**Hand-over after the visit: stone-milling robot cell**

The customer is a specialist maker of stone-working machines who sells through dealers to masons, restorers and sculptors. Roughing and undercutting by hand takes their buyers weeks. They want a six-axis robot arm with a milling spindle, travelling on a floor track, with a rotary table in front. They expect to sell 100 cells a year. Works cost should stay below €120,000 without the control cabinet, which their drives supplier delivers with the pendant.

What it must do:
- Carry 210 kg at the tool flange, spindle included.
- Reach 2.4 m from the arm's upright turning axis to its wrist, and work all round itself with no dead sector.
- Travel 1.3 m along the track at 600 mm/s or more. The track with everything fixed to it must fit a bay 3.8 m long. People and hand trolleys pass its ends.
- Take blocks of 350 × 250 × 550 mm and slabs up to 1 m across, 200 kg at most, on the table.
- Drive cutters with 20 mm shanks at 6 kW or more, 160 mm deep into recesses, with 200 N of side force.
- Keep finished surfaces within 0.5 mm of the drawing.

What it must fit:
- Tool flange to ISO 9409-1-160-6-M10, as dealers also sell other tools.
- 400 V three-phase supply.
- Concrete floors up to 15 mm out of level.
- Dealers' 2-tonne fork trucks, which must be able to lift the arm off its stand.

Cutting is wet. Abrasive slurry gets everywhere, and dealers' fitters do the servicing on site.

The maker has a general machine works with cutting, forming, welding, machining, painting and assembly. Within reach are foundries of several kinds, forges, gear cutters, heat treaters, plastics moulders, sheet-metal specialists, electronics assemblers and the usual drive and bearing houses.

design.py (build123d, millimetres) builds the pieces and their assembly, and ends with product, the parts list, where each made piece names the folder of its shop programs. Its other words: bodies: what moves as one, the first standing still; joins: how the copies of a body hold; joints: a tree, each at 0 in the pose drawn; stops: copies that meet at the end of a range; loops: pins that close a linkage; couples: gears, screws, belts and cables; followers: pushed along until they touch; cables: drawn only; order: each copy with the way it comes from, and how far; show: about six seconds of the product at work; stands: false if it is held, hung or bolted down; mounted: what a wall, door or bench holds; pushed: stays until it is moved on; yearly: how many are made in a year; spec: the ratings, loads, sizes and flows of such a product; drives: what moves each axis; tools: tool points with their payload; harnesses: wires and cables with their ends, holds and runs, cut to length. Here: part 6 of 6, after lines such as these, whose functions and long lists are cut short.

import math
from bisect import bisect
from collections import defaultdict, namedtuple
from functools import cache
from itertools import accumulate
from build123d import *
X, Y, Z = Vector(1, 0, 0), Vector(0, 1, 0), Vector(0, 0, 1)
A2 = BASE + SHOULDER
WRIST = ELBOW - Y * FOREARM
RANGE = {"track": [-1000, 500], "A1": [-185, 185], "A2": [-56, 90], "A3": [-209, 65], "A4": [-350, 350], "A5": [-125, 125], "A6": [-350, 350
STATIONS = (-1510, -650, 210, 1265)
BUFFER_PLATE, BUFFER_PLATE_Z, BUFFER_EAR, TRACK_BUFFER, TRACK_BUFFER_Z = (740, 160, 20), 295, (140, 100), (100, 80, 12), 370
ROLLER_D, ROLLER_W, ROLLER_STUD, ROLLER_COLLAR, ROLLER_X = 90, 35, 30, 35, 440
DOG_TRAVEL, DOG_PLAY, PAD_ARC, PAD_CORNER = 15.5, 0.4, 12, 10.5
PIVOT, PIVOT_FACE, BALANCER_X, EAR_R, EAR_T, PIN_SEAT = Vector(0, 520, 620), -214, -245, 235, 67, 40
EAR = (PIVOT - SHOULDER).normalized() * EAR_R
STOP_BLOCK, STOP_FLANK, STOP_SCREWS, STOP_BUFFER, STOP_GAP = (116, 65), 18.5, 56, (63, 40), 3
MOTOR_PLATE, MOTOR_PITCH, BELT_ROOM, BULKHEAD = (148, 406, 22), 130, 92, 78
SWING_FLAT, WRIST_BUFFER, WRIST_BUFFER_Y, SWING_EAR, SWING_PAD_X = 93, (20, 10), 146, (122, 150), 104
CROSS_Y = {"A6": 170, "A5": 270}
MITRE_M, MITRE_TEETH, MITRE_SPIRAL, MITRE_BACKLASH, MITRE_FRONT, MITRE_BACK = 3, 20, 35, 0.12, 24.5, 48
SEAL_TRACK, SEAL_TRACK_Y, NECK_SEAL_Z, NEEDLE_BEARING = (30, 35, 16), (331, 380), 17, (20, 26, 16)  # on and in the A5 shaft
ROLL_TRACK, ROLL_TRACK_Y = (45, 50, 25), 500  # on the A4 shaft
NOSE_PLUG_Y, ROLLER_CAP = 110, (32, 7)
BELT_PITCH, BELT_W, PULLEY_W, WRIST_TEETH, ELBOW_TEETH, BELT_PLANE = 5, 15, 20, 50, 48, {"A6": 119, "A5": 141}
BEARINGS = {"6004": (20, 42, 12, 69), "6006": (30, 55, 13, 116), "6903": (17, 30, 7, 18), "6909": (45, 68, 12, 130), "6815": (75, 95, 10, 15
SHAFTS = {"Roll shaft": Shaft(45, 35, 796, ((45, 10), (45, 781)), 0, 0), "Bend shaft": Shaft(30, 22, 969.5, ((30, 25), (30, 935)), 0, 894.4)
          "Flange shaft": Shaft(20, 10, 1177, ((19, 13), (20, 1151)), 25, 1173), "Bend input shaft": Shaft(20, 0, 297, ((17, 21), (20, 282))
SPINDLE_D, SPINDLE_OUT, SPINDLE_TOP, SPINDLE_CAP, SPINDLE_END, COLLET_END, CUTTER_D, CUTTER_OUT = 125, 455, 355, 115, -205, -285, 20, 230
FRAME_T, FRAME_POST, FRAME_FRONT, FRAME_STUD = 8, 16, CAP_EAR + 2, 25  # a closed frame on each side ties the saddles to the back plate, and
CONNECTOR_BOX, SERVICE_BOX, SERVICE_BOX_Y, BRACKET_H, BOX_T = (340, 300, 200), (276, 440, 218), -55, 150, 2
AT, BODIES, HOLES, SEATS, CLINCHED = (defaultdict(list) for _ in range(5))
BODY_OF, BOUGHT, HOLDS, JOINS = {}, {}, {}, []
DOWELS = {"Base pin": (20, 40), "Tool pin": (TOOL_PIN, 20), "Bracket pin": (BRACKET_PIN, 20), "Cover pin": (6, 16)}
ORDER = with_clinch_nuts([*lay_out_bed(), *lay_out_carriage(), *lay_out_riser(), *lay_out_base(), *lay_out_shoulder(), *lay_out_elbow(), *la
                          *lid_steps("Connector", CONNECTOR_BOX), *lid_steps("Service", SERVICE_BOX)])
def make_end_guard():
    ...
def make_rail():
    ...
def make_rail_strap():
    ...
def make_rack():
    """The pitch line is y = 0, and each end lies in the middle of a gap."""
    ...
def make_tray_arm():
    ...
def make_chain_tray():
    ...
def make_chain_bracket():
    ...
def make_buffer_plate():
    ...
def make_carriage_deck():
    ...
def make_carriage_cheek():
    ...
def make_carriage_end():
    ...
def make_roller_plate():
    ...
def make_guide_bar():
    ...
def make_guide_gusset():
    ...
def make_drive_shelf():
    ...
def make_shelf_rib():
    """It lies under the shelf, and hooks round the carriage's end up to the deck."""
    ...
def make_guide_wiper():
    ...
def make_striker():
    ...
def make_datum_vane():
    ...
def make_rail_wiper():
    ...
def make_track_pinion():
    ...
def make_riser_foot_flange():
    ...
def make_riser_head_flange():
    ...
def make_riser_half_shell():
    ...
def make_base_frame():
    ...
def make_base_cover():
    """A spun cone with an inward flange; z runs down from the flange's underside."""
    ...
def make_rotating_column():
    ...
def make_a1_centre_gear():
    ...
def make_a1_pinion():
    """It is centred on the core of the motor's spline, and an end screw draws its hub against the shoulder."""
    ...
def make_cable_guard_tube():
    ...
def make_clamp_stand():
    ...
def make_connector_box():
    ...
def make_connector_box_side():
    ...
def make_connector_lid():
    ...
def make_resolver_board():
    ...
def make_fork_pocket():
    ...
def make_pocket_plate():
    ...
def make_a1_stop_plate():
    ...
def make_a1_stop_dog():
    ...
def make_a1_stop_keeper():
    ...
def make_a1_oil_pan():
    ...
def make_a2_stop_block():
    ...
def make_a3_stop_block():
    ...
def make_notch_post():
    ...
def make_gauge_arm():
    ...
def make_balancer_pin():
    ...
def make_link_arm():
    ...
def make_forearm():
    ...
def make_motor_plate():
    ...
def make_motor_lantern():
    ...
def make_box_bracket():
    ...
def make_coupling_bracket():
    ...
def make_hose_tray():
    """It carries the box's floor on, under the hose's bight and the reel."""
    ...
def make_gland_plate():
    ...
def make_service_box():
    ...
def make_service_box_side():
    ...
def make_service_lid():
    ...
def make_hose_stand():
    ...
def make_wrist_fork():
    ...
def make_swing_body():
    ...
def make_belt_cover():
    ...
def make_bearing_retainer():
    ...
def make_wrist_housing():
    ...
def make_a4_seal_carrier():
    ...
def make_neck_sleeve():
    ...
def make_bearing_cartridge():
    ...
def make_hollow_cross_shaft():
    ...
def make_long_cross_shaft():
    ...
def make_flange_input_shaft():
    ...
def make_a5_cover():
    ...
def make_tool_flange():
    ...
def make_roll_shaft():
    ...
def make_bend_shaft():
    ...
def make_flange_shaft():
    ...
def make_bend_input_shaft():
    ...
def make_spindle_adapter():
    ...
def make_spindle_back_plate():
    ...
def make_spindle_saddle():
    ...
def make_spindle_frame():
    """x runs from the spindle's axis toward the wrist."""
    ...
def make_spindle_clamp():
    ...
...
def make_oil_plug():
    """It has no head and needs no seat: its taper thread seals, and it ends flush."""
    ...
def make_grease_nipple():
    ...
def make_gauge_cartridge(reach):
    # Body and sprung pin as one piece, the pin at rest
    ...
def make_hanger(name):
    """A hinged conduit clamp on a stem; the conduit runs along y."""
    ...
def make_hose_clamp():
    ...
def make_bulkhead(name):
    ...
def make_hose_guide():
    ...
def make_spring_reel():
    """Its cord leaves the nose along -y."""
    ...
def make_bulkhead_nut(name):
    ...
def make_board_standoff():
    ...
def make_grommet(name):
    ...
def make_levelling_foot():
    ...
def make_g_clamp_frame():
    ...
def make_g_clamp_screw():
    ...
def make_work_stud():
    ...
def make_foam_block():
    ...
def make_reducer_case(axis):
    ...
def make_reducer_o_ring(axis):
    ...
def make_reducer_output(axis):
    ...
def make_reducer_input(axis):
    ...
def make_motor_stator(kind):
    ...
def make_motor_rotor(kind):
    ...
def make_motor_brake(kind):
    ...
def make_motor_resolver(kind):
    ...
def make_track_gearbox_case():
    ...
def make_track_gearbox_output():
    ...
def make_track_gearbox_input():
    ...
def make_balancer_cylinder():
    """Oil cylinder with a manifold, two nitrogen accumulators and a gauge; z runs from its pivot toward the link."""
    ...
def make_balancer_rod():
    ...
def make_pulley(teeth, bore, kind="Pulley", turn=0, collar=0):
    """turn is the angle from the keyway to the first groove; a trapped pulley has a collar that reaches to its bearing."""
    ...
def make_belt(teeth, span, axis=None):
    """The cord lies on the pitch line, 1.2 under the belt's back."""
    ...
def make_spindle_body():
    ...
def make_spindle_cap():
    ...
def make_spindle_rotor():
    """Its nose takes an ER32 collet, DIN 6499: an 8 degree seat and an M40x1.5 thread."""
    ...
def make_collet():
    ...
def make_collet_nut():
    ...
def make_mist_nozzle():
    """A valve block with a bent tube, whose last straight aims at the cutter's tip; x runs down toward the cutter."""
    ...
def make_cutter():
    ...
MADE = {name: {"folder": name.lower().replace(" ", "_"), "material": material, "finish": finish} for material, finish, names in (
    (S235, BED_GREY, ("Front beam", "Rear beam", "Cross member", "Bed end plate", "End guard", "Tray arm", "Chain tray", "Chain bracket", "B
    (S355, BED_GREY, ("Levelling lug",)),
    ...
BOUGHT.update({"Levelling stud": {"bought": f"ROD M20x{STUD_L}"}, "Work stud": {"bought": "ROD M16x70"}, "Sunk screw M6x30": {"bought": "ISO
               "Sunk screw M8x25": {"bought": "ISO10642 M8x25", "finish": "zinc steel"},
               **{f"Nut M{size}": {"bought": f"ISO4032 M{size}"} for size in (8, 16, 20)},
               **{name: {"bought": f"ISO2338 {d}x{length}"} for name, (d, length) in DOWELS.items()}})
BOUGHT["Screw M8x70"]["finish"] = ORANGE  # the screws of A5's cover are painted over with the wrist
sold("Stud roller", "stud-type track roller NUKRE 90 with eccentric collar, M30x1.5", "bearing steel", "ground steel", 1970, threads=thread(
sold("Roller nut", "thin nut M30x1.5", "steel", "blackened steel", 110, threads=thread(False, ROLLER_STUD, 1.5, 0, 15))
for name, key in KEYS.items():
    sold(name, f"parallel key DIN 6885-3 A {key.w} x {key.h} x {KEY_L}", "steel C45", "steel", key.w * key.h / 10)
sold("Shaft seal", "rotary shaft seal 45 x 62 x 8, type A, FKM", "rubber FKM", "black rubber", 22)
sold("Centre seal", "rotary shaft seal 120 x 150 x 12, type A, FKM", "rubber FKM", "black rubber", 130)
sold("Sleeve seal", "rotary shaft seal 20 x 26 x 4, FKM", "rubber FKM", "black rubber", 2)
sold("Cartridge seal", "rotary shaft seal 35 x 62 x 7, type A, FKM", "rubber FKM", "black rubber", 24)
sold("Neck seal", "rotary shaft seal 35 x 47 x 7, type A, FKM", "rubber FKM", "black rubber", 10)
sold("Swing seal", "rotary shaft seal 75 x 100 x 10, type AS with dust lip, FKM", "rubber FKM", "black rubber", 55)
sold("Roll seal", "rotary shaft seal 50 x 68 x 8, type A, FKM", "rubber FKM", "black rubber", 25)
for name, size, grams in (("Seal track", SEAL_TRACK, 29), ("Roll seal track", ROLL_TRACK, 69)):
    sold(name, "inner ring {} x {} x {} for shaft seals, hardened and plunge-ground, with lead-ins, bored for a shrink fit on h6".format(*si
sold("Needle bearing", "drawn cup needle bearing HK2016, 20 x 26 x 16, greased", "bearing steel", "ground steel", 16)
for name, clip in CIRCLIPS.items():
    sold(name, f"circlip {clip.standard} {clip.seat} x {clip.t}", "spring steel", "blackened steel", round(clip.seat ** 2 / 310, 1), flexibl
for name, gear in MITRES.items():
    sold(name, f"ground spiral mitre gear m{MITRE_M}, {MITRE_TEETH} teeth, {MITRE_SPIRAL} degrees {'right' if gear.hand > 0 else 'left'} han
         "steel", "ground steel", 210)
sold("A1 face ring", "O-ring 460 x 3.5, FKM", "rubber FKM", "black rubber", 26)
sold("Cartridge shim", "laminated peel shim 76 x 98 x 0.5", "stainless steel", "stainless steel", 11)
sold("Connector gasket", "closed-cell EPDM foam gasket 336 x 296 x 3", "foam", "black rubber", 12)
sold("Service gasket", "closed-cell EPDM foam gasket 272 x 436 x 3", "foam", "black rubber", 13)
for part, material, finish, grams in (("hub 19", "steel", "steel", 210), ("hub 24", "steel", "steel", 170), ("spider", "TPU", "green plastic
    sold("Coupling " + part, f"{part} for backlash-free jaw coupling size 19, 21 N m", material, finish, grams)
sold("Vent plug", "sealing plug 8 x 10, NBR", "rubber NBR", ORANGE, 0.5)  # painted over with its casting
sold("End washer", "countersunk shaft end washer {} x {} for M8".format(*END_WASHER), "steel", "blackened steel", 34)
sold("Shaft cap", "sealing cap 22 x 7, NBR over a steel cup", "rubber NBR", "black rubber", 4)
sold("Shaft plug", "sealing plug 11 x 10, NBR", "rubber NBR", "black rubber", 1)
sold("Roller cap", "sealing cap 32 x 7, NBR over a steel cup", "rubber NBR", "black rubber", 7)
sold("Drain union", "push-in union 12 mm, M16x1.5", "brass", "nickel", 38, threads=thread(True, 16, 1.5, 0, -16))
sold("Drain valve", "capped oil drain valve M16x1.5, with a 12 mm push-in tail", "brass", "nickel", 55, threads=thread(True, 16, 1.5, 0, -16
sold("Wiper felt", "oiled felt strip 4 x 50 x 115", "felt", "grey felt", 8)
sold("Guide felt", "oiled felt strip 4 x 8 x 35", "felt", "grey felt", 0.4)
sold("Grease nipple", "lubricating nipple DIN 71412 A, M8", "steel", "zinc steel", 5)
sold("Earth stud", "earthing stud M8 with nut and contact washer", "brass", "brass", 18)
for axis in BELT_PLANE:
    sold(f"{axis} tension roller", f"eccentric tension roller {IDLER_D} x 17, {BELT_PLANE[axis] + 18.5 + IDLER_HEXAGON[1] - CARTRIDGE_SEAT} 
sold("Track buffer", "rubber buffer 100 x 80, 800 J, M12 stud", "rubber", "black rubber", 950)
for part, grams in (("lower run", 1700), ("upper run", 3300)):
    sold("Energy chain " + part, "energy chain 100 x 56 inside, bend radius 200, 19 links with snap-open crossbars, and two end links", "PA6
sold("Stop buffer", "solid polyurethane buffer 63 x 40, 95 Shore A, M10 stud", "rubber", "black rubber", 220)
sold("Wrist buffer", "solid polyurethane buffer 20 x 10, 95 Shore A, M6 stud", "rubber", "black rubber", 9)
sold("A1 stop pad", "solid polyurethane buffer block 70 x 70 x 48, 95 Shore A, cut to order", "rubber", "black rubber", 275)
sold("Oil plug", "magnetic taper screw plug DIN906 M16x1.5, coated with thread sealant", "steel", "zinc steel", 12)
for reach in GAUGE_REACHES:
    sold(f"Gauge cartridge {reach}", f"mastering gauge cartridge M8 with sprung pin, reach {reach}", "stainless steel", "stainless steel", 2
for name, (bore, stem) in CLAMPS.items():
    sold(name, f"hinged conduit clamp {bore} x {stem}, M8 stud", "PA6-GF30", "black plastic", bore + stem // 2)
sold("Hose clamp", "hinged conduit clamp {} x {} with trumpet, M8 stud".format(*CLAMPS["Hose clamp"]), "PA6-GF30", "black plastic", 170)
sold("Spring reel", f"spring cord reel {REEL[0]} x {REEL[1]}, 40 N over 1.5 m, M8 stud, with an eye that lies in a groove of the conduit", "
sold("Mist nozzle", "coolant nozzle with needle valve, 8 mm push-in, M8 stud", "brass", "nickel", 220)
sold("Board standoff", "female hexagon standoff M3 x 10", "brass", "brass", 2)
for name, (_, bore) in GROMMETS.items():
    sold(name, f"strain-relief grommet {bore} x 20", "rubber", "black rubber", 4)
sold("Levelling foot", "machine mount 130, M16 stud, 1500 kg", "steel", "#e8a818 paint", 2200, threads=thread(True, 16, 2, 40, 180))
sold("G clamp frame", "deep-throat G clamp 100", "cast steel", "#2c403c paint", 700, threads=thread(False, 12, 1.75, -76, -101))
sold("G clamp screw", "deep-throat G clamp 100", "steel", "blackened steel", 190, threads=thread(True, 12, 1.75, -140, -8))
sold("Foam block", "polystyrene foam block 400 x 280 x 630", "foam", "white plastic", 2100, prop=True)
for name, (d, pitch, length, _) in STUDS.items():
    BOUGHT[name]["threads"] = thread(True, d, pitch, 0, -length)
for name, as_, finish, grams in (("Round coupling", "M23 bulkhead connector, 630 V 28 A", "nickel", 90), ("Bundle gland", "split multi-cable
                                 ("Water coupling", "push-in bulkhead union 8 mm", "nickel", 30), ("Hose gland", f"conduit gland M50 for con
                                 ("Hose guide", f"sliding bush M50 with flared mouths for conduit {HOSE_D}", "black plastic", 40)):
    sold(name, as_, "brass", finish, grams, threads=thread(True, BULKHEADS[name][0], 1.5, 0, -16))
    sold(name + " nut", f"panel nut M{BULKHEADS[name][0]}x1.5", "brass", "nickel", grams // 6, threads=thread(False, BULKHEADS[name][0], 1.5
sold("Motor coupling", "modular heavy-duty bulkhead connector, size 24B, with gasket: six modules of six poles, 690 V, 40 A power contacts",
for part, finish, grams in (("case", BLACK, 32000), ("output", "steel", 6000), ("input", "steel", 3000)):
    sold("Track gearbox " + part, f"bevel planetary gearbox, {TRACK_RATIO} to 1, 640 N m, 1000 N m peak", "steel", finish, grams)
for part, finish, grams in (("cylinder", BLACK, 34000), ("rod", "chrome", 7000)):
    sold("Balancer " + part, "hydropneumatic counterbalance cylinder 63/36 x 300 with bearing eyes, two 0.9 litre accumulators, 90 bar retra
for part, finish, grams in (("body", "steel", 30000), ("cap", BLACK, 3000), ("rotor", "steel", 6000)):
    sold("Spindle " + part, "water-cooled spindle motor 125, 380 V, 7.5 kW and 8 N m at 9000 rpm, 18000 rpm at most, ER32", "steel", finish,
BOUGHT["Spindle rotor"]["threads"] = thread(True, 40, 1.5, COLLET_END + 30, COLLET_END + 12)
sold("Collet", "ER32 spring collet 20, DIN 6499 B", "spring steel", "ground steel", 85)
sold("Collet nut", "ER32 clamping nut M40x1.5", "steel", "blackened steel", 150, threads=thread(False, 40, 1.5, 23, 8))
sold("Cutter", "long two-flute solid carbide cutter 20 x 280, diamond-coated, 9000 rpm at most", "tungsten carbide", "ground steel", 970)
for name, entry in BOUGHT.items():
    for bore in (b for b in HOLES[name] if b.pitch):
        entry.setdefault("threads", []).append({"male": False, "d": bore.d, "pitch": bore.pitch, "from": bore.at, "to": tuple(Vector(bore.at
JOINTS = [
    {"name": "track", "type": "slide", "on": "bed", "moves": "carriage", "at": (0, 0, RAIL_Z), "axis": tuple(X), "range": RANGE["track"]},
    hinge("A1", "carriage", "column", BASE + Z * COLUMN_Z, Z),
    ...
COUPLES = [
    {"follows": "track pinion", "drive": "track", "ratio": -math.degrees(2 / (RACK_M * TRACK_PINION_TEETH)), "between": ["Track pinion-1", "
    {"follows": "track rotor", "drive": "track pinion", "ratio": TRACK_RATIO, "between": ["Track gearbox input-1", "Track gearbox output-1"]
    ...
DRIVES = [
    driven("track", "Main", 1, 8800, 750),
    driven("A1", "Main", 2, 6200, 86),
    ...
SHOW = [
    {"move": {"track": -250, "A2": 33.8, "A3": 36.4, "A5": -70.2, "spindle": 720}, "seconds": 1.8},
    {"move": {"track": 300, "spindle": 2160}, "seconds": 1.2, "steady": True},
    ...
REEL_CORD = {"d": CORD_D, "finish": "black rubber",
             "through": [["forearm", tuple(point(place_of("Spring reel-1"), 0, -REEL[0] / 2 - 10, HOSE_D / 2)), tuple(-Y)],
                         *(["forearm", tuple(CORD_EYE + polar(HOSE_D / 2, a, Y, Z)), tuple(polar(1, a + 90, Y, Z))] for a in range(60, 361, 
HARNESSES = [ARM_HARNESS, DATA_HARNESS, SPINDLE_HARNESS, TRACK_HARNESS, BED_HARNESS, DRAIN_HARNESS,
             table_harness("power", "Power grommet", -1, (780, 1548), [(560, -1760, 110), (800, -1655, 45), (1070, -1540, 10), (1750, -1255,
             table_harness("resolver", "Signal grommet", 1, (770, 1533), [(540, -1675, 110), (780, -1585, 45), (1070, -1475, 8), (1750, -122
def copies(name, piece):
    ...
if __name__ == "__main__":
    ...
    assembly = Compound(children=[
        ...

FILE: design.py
        *copies("Levelling stud", make_levelling_stud()),  # Levelling stud
        *copies("Nut M20", make_nut(20)),  # Nut M20
        *copies("Rail", make_rail()),  # Rail
        *copies("Bolt M12x55", make_bolt(12, 55)),  # Bolt M12x55
        *copies("Rail strap", make_rail_strap()),  # Rail strap
        *copies("Bolt M12x65", make_bolt(12, 65)),  # Bolt M12x65
        *copies("Rack", make_rack()),  # Rack
        *copies("Screw M10x55", make_screw(10, 55)),  # Screw M10x55
        *copies("Chain tray", make_chain_tray()),  # Chain tray
        *copies("Tray arm", make_tray_arm()),  # Tray arm
        *copies("Screw M6x10", make_screw(6, 10)),  # Screw M6x10
        *copies("Earth stud", make_earth_stud()),  # Earth stud
        *copies("Clinch nut M8", make_clinch_nut(8)),  # Clinch nut M8
        *copies("Track clamp", make_hanger("Track clamp")),  # Track clamp
        *copies("Carriage deck", make_carriage_deck()),  # Carriage deck
        *copies("Carriage cheek", make_carriage_cheek()),  # Carriage cheek
        *copies("Carriage end", make_carriage_end()),  # Carriage end
        *copies("Roller plate", make_roller_plate()),  # Roller plate
        *copies("Stud roller", make_stud_roller()),  # Stud roller
        *copies("Roller nut", make_nut(ROLLER_STUD)),  # Roller nut
        *copies("Rail wiper", make_rail_wiper()),  # Rail wiper
        *copies("Wiper felt", make_wiper_felt()),  # Wiper felt
        *copies("Grease nipple", make_grease_nipple()),  # Grease nipple
        *copies("Screw M8x60", make_screw(8, 60)),  # Screw M8x60
        *copies("Guide bar", make_guide_bar()),  # Guide bar
        *copies("Guide gusset", make_guide_gusset()),  # Guide gusset
        *copies("Guide wiper", make_guide_wiper()),  # Guide wiper
        *copies("Guide felt", make_guide_felt()),  # Guide felt
        *copies("Screw M5x20", make_screw(5, 20)),  # Screw M5x20
        *copies("Drive shelf", make_drive_shelf()),  # Drive shelf
        *copies("Shelf rib", make_shelf_rib()),  # Shelf rib
        *copies("Striker", make_striker()),  # Striker
        *copies("Buffer plate", make_buffer_plate()),  # Buffer plate
        *copies("Track buffer", make_buffer("Track buffer", TRACK_BUFFER)),  # Track buffer
        *copies("End guard", make_end_guard()),  # End guard
        *copies("Screw M16x40", make_screw(16, 40)),  # Screw M16x40
        *copies("Datum vane", make_datum_vane()),  # Datum vane
        *copies("Screw M8x25", make_screw(8, 25)),  # Screw M8x25
        *copies("Gauge cartridge 53", make_gauge_cartridge(53)),  # Gauge cartridge 53
        *copies("Track gearbox case", make_track_gearbox_case()),  # Track gearbox case
        *copies("Track gearbox output", make_track_gearbox_output()),  # Track gearbox output
        *copies("Track gearbox input", make_track_gearbox_input()),  # Track gearbox input
        *copies("Track pinion", make_track_pinion()),  # Track pinion
        *copies("Main motor stator", make_motor_stator("Main")),  # Main motor stator
        *copies("Main motor rotor", make_motor_rotor("Main")),  # Main motor rotor
        *copies("Main motor brake", make_motor_brake("Main")),  # Main motor brake
        *copies("Main motor resolver", make_motor_resolver("Main")),  # Main motor resolver
        *copies("Screw M12x35", make_screw(12, 35)),  # Screw M12x35
        *copies("Screw M12x45", make_screw(12, 45)),  # Screw M12x45
        *copies("Riser foot flange", make_riser_foot_flange()),  # Riser foot flange
        *copies("Riser half shell", make_riser_half_shell()),  # Riser half shell
        *copies("Riser head flange", make_riser_head_flange()),  # Riser head flange
        *copies("Chain bracket", make_chain_bracket()),  # Chain bracket
        *copies("Base pin", make_dowel(*DOWELS["Base pin"])),  # Base pin
        *copies("Bolt M24x55", make_bolt(24, 55)),  # Bolt M24x55
        *copies("Screw M8x16", make_screw(8, 16)),  # Screw M8x16
        *copies("Energy chain lower run", make_energy_chain_lower_run()),  # Energy chain lower run
        *copies("Energy chain upper run", make_energy_chain_upper_run()),  # Energy chain upper run
        *copies("Clinch nut M6", make_clinch_nut(6)),  # Clinch nut M6
        *copies("Screw M6x20", make_screw(6, 20)),  # Screw M6x20
        *copies("Base frame", make_base_frame()),  # Base frame
        *copies("Rotating column", make_rotating_column()),  # Rotating column
        *copies("A1 reducer case", make_reducer_case("A1")),  # A1 reducer case
        *copies("A1 reducer output", make_reducer_output("A1")),  # A1 reducer output
        *copies("A1 reducer input", make_reducer_input("A1")),  # A1 reducer input
        *copies("A1 reducer O ring", make_reducer_o_ring("A1")),  # A1 reducer O ring
        *copies("Base cover", make_base_cover()),  # Base cover
        *copies("A1 centre gear", make_a1_centre_gear()),  # A1 centre gear
        *copies("Bundle clamp", make_hanger("Bundle clamp")),  # Bundle clamp
        *copies("A1 stop plate", make_a1_stop_plate()),  # A1 stop plate
        *copies("A1 stop dog", make_a1_stop_dog()),  # A1 stop dog
        *copies("A1 stop keeper", make_a1_stop_keeper()),  # A1 stop keeper
        *copies("A1 stop pad", make_a1_stop_pad()),  # A1 stop pad
        *copies("Screw M20x50", make_screw(20, 50)),  # Screw M20x50
        *copies("Screw M16x80", make_screw(16, 80)),  # Screw M16x80
        *copies("Screw M16x100", make_screw(16, 100)),  # Screw M16x100
        *copies("Screw M8x35", make_screw(8, 35)),  # Screw M8x35
        *copies("Centre seal", make_centre_seal()),  # Centre seal
        *copies("Screw M6x12", make_screw(6, 12)),  # Screw M6x12
        *copies("A1 face ring", make_a1_face_ring()),  # A1 face ring
        *copies("Screw M16x150", make_screw(16, 150)),  # Screw M16x150
        *copies("Bolt M24x70", make_bolt(24, 70)),  # Bolt M24x70
        *copies("Cable guard tube", make_cable_guard_tube()),  # Cable guard tube
        *copies("A1 oil pan", make_a1_oil_pan()),  # A1 oil pan
        *copies("Drain union", make_bulkhead("Drain union")),  # Drain union
        *copies("Drain valve", make_bulkhead("Drain valve")),  # Drain valve
        *copies("A1 pinion", make_a1_pinion()),  # A1 pinion
        *copies("Clamp stand", make_clamp_stand()),  # Clamp stand
        *copies("Screw M5x16", make_screw(5, 16)),  # Screw M5x16
        *copies("Oil plug", make_oil_plug()),  # Oil plug
        *copies("Conduit clamp", make_hanger("Conduit clamp")),  # Conduit clamp
        *copies("Gauge cartridge 65", make_gauge_cartridge(65)),  # Gauge cartridge 65
        *copies("Water coupling", make_bulkhead("Water coupling")),  # Water coupling
        *copies("Connector box", make_connector_box()),  # Connector box
        *copies("Connector box side", make_connector_box_side()),  # Connector box side
        *copies("Motor coupling", make_motor_coupling()),  # Motor coupling
        *copies("Resolver board", make_resolver_board()),  # Resolver board
        *copies("Board standoff", make_board_standoff()),  # Board standoff
        *copies("Clinch nut M4", make_clinch_nut(4)),  # Clinch nut M4
        *copies("Screw M4x10", make_screw(4, 10)),  # Screw M4x10

        *copies("Round coupling", make_bulkhead("Round coupling")),  # Round coupling
        *copies("Round coupling nut", make_bulkhead_nut("Round coupling")),  # Round coupling nut
        *copies("Bundle gland", make_bulkhead("Bundle gland")),  # Bundle gland
        *copies("Bundle gland nut", make_bulkhead_nut("Bundle gland")),  # Bundle gland nut
        *copies("Screw M3x6", make_screw(3, 6)),  # Screw M3x6
        *copies("Link arm", make_link_arm()),  # Link arm
        *copies("A2 reducer case", make_reducer_case("A2")),  # A2 reducer case
        *copies("A2 reducer output", make_reducer_output("A2")),  # A2 reducer output
        *copies("A2 reducer input", make_reducer_input("A2")),  # A2 reducer input
        *copies("A2 reducer O ring", make_reducer_o_ring("A2")),  # A2 reducer O ring
        *copies("Shaft seal", make_shaft_seal()),  # Shaft seal
        *copies("Notch post", make_notch_post()),  # Notch post
        *copies("A2 stop block", make_a2_stop_block()),  # A2 stop block
        *copies("Screw M20x160", make_screw(20, 160)),  # Screw M20x160
        *copies("Stop buffer", make_buffer("Stop buffer", STOP_BUFFER)),  # Stop buffer
        *copies("Screw M16x55", make_screw(16, 55)),  # Screw M16x55
        *copies("Balancer cylinder", make_balancer_cylinder()),  # Balancer cylinder
        *copies("Balancer rod", make_balancer_rod()),  # Balancer rod
        *copies("Balancer pin", make_balancer_pin()),  # Balancer pin
        *copies("Screw M16x120", make_screw(16, 120)),  # Screw M16x120
        *copies("Pocket plate", make_pocket_plate()),  # Pocket plate
        *copies("Fork pocket", make_fork_pocket()),  # Fork pocket
        *copies("Bolt M16x40", make_bolt(16, 40)),  # Bolt M16x40
        *copies("Forearm", make_forearm()),  # Forearm
        *copies("A3 reducer case", make_reducer_case("A3")),  # A3 reducer case
        *copies("A3 reducer output", make_reducer_output("A3")),  # A3 reducer output
        *copies("A3 reducer input", make_reducer_input("A3")),  # A3 reducer input
        *copies("A3 reducer O ring", make_reducer_o_ring("A3")),  # A3 reducer O ring
        *copies("Screw M12x80", make_screw(12, 80)),  # Screw M12x80
        *copies("A3 stop block", make_a3_stop_block()),  # A3 stop block
        *copies("Screw M20x100", make_screw(20, 100)),  # Screw M20x100
        *copies("Gauge cartridge 35", make_gauge_cartridge(35)),  # Gauge cartridge 35
        *copies("Wrist fork", make_wrist_fork()),  # Wrist fork
        *copies("Swing body", make_swing_body()),  # Swing body
        *copies("Roll shaft", make_roll_shaft()),  # Roll shaft
        *copies("Parallel key", make_parallel_key("Parallel key")),  # Parallel key
        *copies("Small parallel key", make_parallel_key("Small parallel key")),  # Small parallel key
        *copies("Bend shaft", make_bend_shaft()),  # Bend shaft
        *copies("Flange shaft", make_flange_shaft()),  # Flange shaft
        *copies("End washer", make_end_washer()),  # End washer
        *copies("Vent plug", make_plug(8)),  # Vent plug
        *copies("Shaft plug", make_plug(11)),  # Shaft plug
        *copies("Bearing retainer", make_bearing_retainer()),  # Bearing retainer
        *copies("Sunk screw M6x30", make_sunk_screw(6, 30)),  # Sunk screw M6x30
        *copies("Circlip 20", make_circlip("Circlip 20")),  # Circlip 20
        *copies("Circlip 30", make_circlip("Circlip 30")),  # Circlip 30
        *copies("Bore circlip 55", make_circlip("Bore circlip 55")),  # Bore circlip 55
        *copies("Neck sleeve", make_neck_sleeve()),  # Neck sleeve
        *copies("Small bore mitre gear", make_mitre_gear("Small bore mitre gear")),  # Small bore mitre gear
        *copies("Right hand mitre gear", make_mitre_gear("Right hand mitre gear")),  # Right hand mitre gear
        *copies("Mitre gear", make_mitre_gear("Mitre gear")),  # Mitre gear
        *copies("Bearing 6004 outer ring", make_bearing_ring("6004", "outer")),  # Bearing 6004 outer ring
        *copies("Bearing 6004 inner ring", make_bearing_ring("6004", "inner")),  # Bearing 6004 inner ring
        *copies("Bearing cartridge", make_bearing_cartridge()),  # Bearing cartridge
        *copies("Hollow cross shaft", make_hollow_cross_shaft()),  # Hollow cross shaft
        *copies("Cartridge shim", make_cartridge_shim()),  # Cartridge shim
        *copies("Bearing 6006 outer ring", make_bearing_ring("6006", "outer")),  # Bearing 6006 outer ring
        *copies("Bearing 6006 inner ring", make_bearing_ring("6006", "inner")),  # Bearing 6006 inner ring
        *copies("Shaft cap", make_cap(22, 7)),  # Shaft cap
        *copies("Roller cap", make_cap(*ROLLER_CAP)),  # Roller cap
        *copies("Long cross shaft", make_long_cross_shaft()),  # Long cross shaft
        *copies("Needle bearing", make_needle_bearing()),  # Needle bearing
        *copies("Seal track", make_seal_track(SEAL_TRACK)),  # Seal track
        *copies("Roll seal track", make_seal_track(ROLL_TRACK)),  # Roll seal track
        *copies("Roll seal", make_roll_seal()),  # Roll seal
        *copies("Neck seal", make_neck_seal()),  # Neck seal
        *copies("Cartridge seal", make_cartridge_seal()),  # Cartridge seal
        *copies("Swing seal", make_swing_seal()),  # Swing seal
        *copies("Flange input shaft", make_flange_input_shaft()),  # Flange input shaft
        *copies("A6 reducer case", make_reducer_case("A6")),  # A6 reducer case
        *copies("A6 reducer output", make_reducer_output("A6")),  # A6 reducer output
        *copies("A6 reducer input", make_reducer_input("A6")),  # A6 reducer input
        *copies("A6 reducer O ring", make_reducer_o_ring("A6")),  # A6 reducer O ring
        *copies("Sleeve seal", make_sleeve_seal()),  # Sleeve seal
        *copies("Bearing 6815 outer ring", make_bearing_ring("6815", "outer")),  # Bearing 6815 outer ring
        *copies("Bearing 6815 inner ring", make_bearing_ring("6815", "inner")),  # Bearing 6815 inner ring
        *copies("Wrist buffer", make_buffer("Wrist buffer", WRIST_BUFFER)),  # Wrist buffer
        *copies("A5 reducer case", make_reducer_case("A5")),  # A5 reducer case
        *copies("A5 reducer output", make_reducer_output("A5")),  # A5 reducer output
        *copies("A5 reducer input", make_reducer_input("A5")),  # A5 reducer input
        *copies("Bend input shaft", make_bend_input_shaft()),  # Bend input shaft
        *copies("A5 cover", make_a5_cover()),  # A5 cover
        *copies("Screw M10x80", make_screw(10, 80)),  # Screw M10x80
        *copies("Screw M8x70", make_screw(8, 70)),  # Screw M8x70
        *copies("Pulley 50T bore 30", make_pulley(50, 30, turn=-180 / MITRE_TEETH)),  # Pulley 50T bore 30
        *copies("Plain pulley 50T bore 30", make_pulley(50, 30, "Plain pulley", turn=-180 / MITRE_TEETH)),  # Plain pulley 50T bore 30
        *copies("Pulley 50T bore 17", make_pulley(50, 17, collar=SHAFTS["Bend input shaft"].step - PULLEY_W - BEARINGS["6903"][2])),  # Pulley 50T bore 17
        *copies("Belt cover", make_belt_cover()),  # Belt cover
        *copies("Cover pin", make_dowel(*DOWELS["Cover pin"])),  # Cover pin
        *copies("Belt 600 on 50T", make_belt(WRIST_TEETH, CROSS_Y["A6"], "A6")),  # Belt 600 on 50T
        *copies("A6 tension roller", make_tension_roller("A6")),  # A6 tension roller
        *copies("Belt 815 on 50T", make_belt(WRIST_TEETH, CROSS_Y["A5"], "A5")),  # Belt 815 on 50T
        *copies("A5 tension roller", make_tension_roller("A5")),  # A5 tension roller
        *copies("Bearing 6903 outer ring", make_bearing_ring("6903", "outer", floating=True)),  # Bearing 6903 outer ring
        *copies("Bearing 6903 inner ring", make_bearing_ring("6903", "inner", floating=True)),  # Bearing 6903 inner ring
        *copies("Screw M8x50", make_screw(8, 50)),  # Screw M8x50
        *copies("Tool flange", make_tool_flange()),  # Tool flange
        *copies("Gauge arm", make_gauge_arm()),  # Gauge arm
        *copies("Gauge cartridge 16", make_gauge_cartridge(16)),  # Gauge cartridge 16
        *copies("Wrist housing", make_wrist_housing()),  # Wrist housing
        *copies("A4 reducer case", make_reducer_case("A4")),  # A4 reducer case
        *copies("A4 reducer output", make_reducer_output("A4")),  # A4 reducer output
        *copies("A4 reducer input", make_reducer_input("A4")),  # A4 reducer input
        *copies("A4 reducer O ring", make_reducer_o_ring("A4")),  # A4 reducer O ring
        *copies("Screw M10x70", make_screw(10, 70)),  # Screw M10x70
        *copies("Screw M10x90", make_screw(10, 90)),  # Screw M10x90
        *copies("A4 seal carrier", make_a4_seal_carrier()),  # A4 seal carrier
        *copies("Screw M10x140", make_screw(10, 140)),  # Screw M10x140
        *copies("Motor plate", make_motor_plate()),  # Motor plate
        *copies("Pulley 48T bore 45", make_pulley(48, 45)),  # Pulley 48T bore 45
        *copies("Pulley 48T bore 30", make_pulley(48, 30)),  # Pulley 48T bore 30
        *copies("Wrist motor stator", make_motor_stator("Wrist")),  # Wrist motor stator
        *copies("Wrist motor rotor", make_motor_rotor("Wrist")),  # Wrist motor rotor
        *copies("Wrist motor brake", make_motor_brake("Wrist")),  # Wrist motor brake
        *copies("Wrist motor resolver", make_motor_resolver("Wrist")),  # Wrist motor resolver
        *copies("Hub pulley 48T bore 24", make_pulley(48, 24, "Hub pulley")),  # Hub pulley 48T bore 24
        *copies("Belt 500 on 48T", make_belt(ELBOW_TEETH, MOTOR_PITCH)),  # Belt 500 on 48T
        *copies("Nut M8", make_nut(8)),  # Nut M8
        *copies("Screw M8x30", make_screw(8, 30)),  # Screw M8x30
        *copies("Plain pulley 48T bore 24", make_pulley(48, 24, "Plain pulley")),  # Plain pulley 48T bore 24
        *copies("Motor lantern", make_motor_lantern()),  # Motor lantern
        *copies("Coupling hub 19", make_coupling_hub(19)),  # Coupling hub 19
        *copies("Coupling hub 24", make_coupling_hub(24)),  # Coupling hub 24
        *copies("Bearing 6909 outer ring", make_bearing_ring("6909", "outer")),  # Bearing 6909 outer ring
        *copies("Bearing 6909 inner ring", make_bearing_ring("6909", "inner")),  # Bearing 6909 inner ring
        *copies("Coupling spider", make_coupling_spider()),  # Coupling spider
        *copies("Screw M8x130", make_screw(8, 130)),  # Screw M8x130
        *copies("Spindle adapter", make_spindle_adapter()),  # Spindle adapter
        *copies("Spindle back plate", make_spindle_back_plate()),  # Spindle back plate
        *copies("Tool pin", make_dowel(*DOWELS["Tool pin"])),  # Tool pin
        *copies("Bracket pin", make_dowel(*DOWELS["Bracket pin"])),  # Bracket pin
        *copies("Spindle frame", make_spindle_frame()),  # Spindle frame
        *copies("Sunk screw M8x25", make_sunk_screw(8, FRAME_STUD)),  # Sunk screw M8x25
        *copies("Spindle body", make_spindle_body()),  # Spindle body
        *copies("Spindle cap", make_spindle_cap()),  # Spindle cap
        *copies("Spindle rotor", make_spindle_rotor()),  # Spindle rotor
        *copies("Spindle saddle", make_spindle_saddle()),  # Spindle saddle
        *copies("Spindle clamp", make_spindle_clamp()),  # Spindle clamp
        *copies("Screw M10x40", make_screw(10, 40)),  # Screw M10x40
        *copies("Screw M12x40", make_screw(12, 40)),  # Screw M12x40
        *copies("Collet", make_collet()),  # Collet
        *copies("Collet nut", make_collet_nut()),  # Collet nut
        *copies("Cutter", make_cutter()),  # Cutter
        *copies("Mist nozzle", make_mist_nozzle()),  # Mist nozzle
        *copies("Hose clamp", make_hose_clamp()),  # Hose clamp
        *copies("Service box", make_service_box()),  # Service box
        *copies("Service box side", make_service_box_side()),  # Service box side
        *copies("Box bracket", make_box_bracket()),  # Box bracket
        *copies("Screw M8x20", make_screw(8, 20)),  # Screw M8x20
        *copies("Hose stand", make_hose_stand()),  # Hose stand
        *copies("Water coupling nut", make_bulkhead_nut("Water coupling")),  # Water coupling nut
        *copies("Stem clamp", make_hanger("Stem clamp")),  # Stem clamp
        *copies("Coupling bracket", make_coupling_bracket()),  # Coupling bracket
        *copies("Hose tray", make_hose_tray()),  # Hose tray
        *copies("Gland plate", make_gland_plate()),  # Gland plate
        *copies("Spring reel", make_spring_reel()),  # Spring reel
        *copies("Hose guide", make_hose_guide()),  # Hose guide
        *copies("Hose guide nut", make_bulkhead_nut("Hose guide")),  # Hose guide nut
        *copies("Hose gland", make_bulkhead("Hose gland")),  # Hose gland
        *copies("Hose gland nut", make_bulkhead_nut("Hose gland")),  # Hose gland nut
        *copies("Table foot plate", make_table_foot_plate()),  # Table foot plate
        *copies("Table pedestal", make_table_pedestal()),  # Table pedestal
        *copies("Table top plate", make_table_top_plate()),  # Table top plate
        *copies("Foot shim", make_foot_shim()),  # Foot shim
        *copies("Levelling foot", make_levelling_foot()),  # Levelling foot
        *copies("Nut M16", make_nut(16)),  # Nut M16
        *copies("Table reducer case", make_reducer_case("Table")),  # Table reducer case
        *copies("Table reducer output", make_reducer_output("Table")),  # Table reducer output
        *copies("Table reducer input", make_reducer_input("Table")),  # Table reducer input
        *copies("Table reducer O ring", make_reducer_o_ring("Table")),  # Table reducer O ring
        *copies("Table disc", make_table_disc()),  # Table disc
        *copies("Table skirt", make_table_skirt()),  # Table skirt
        *copies("Table seal carrier", make_table_seal_carrier()),  # Table seal carrier
        *copies("Screw M12x25", make_screw(12, 25)),  # Screw M12x25
        *copies("Table door", make_table_door()),  # Table door
        *copies("Screw M5x10", make_screw(5, 10)),  # Screw M5x10
        *copies("Power grommet", make_grommet("Power grommet")),  # Power grommet
        *copies("Signal grommet", make_grommet("Signal grommet")),  # Signal grommet
        *copies("Work plate", make_work_plate()),  # Work plate
        *copies("Work stud", make_work_stud()),  # Work stud
        *copies("G clamp frame", make_g_clamp_frame()),  # G clamp frame
        *copies("G clamp screw", make_g_clamp_screw()),  # G clamp screw
        *copies("Foam block", make_foam_block()),  # Foam block
        *copies("Connector gasket", make_gasket("Connector gasket", CONNECTOR_BOX)),  # Connector gasket
        *copies("Connector lid", make_connector_lid()),  # Connector lid
        *copies("Service gasket", make_gasket("Service gasket", SERVICE_BOX)),  # Service gasket
        *copies("Service lid", make_service_lid()),  # Service lid
    ])

product = {
    "name": "Six-axis stone milling robot on a floor track, with rotary table",
    "yearly": 100,
    "pieces": {name: entry for name, entry in {**MADE, **BOUGHT}.items() if name in AT},
    "bodies": dict(BODIES),
    "joins": JOINS,
    "joints": JOINTS,
    "stops": [{"joint": "track", "at": at, "between": [f"Striker-{k}", f"Track buffer-{k}"]} for k, at in enumerate(RANGE["track"], 1)]
             + [{"joint": "A1 dog", "at": at, "between": ["A1 stop dog-1", f"A1 stop pad-{k}"]} for k, at in enumerate((-DOG_TRAVEL, DOG_TRAVEL), 1)],
    "followers": [{"joint": "A1 dog", "between": ["A1 stop dog-1", "Rotating column-1"], "pushed": True}],
    "loops": [{"between": ["balancer rod", "link"], "at": tuple(A2 + EAR + X * BALANCER_X), "axis": tuple(X)}],
    "couples": COUPLES,
    "drives": DRIVES,
    "tools": [{"on": "Tool flange-1", "at": tuple(WRIST - Y * SPINDLE_OUT), "payload_kg": 210}],
    "harnesses": HARNESSES,
    "cables": [REEL_CORD],
    "order": ORDER,
    "show": SHOW,
    "stands": False,
    "mounted": [f"Floor plate-{k}" for k in range(1, len(STATIONS) + 1)],  # they take sixteen M16 anchors, not drawn; the table stands on its feet by its weight
    "spec": {"grams": 3550000, "volts": 400},  # the arm's 1270 kg, and an estimate of 2280 kg for spindle, riser, track and table
}
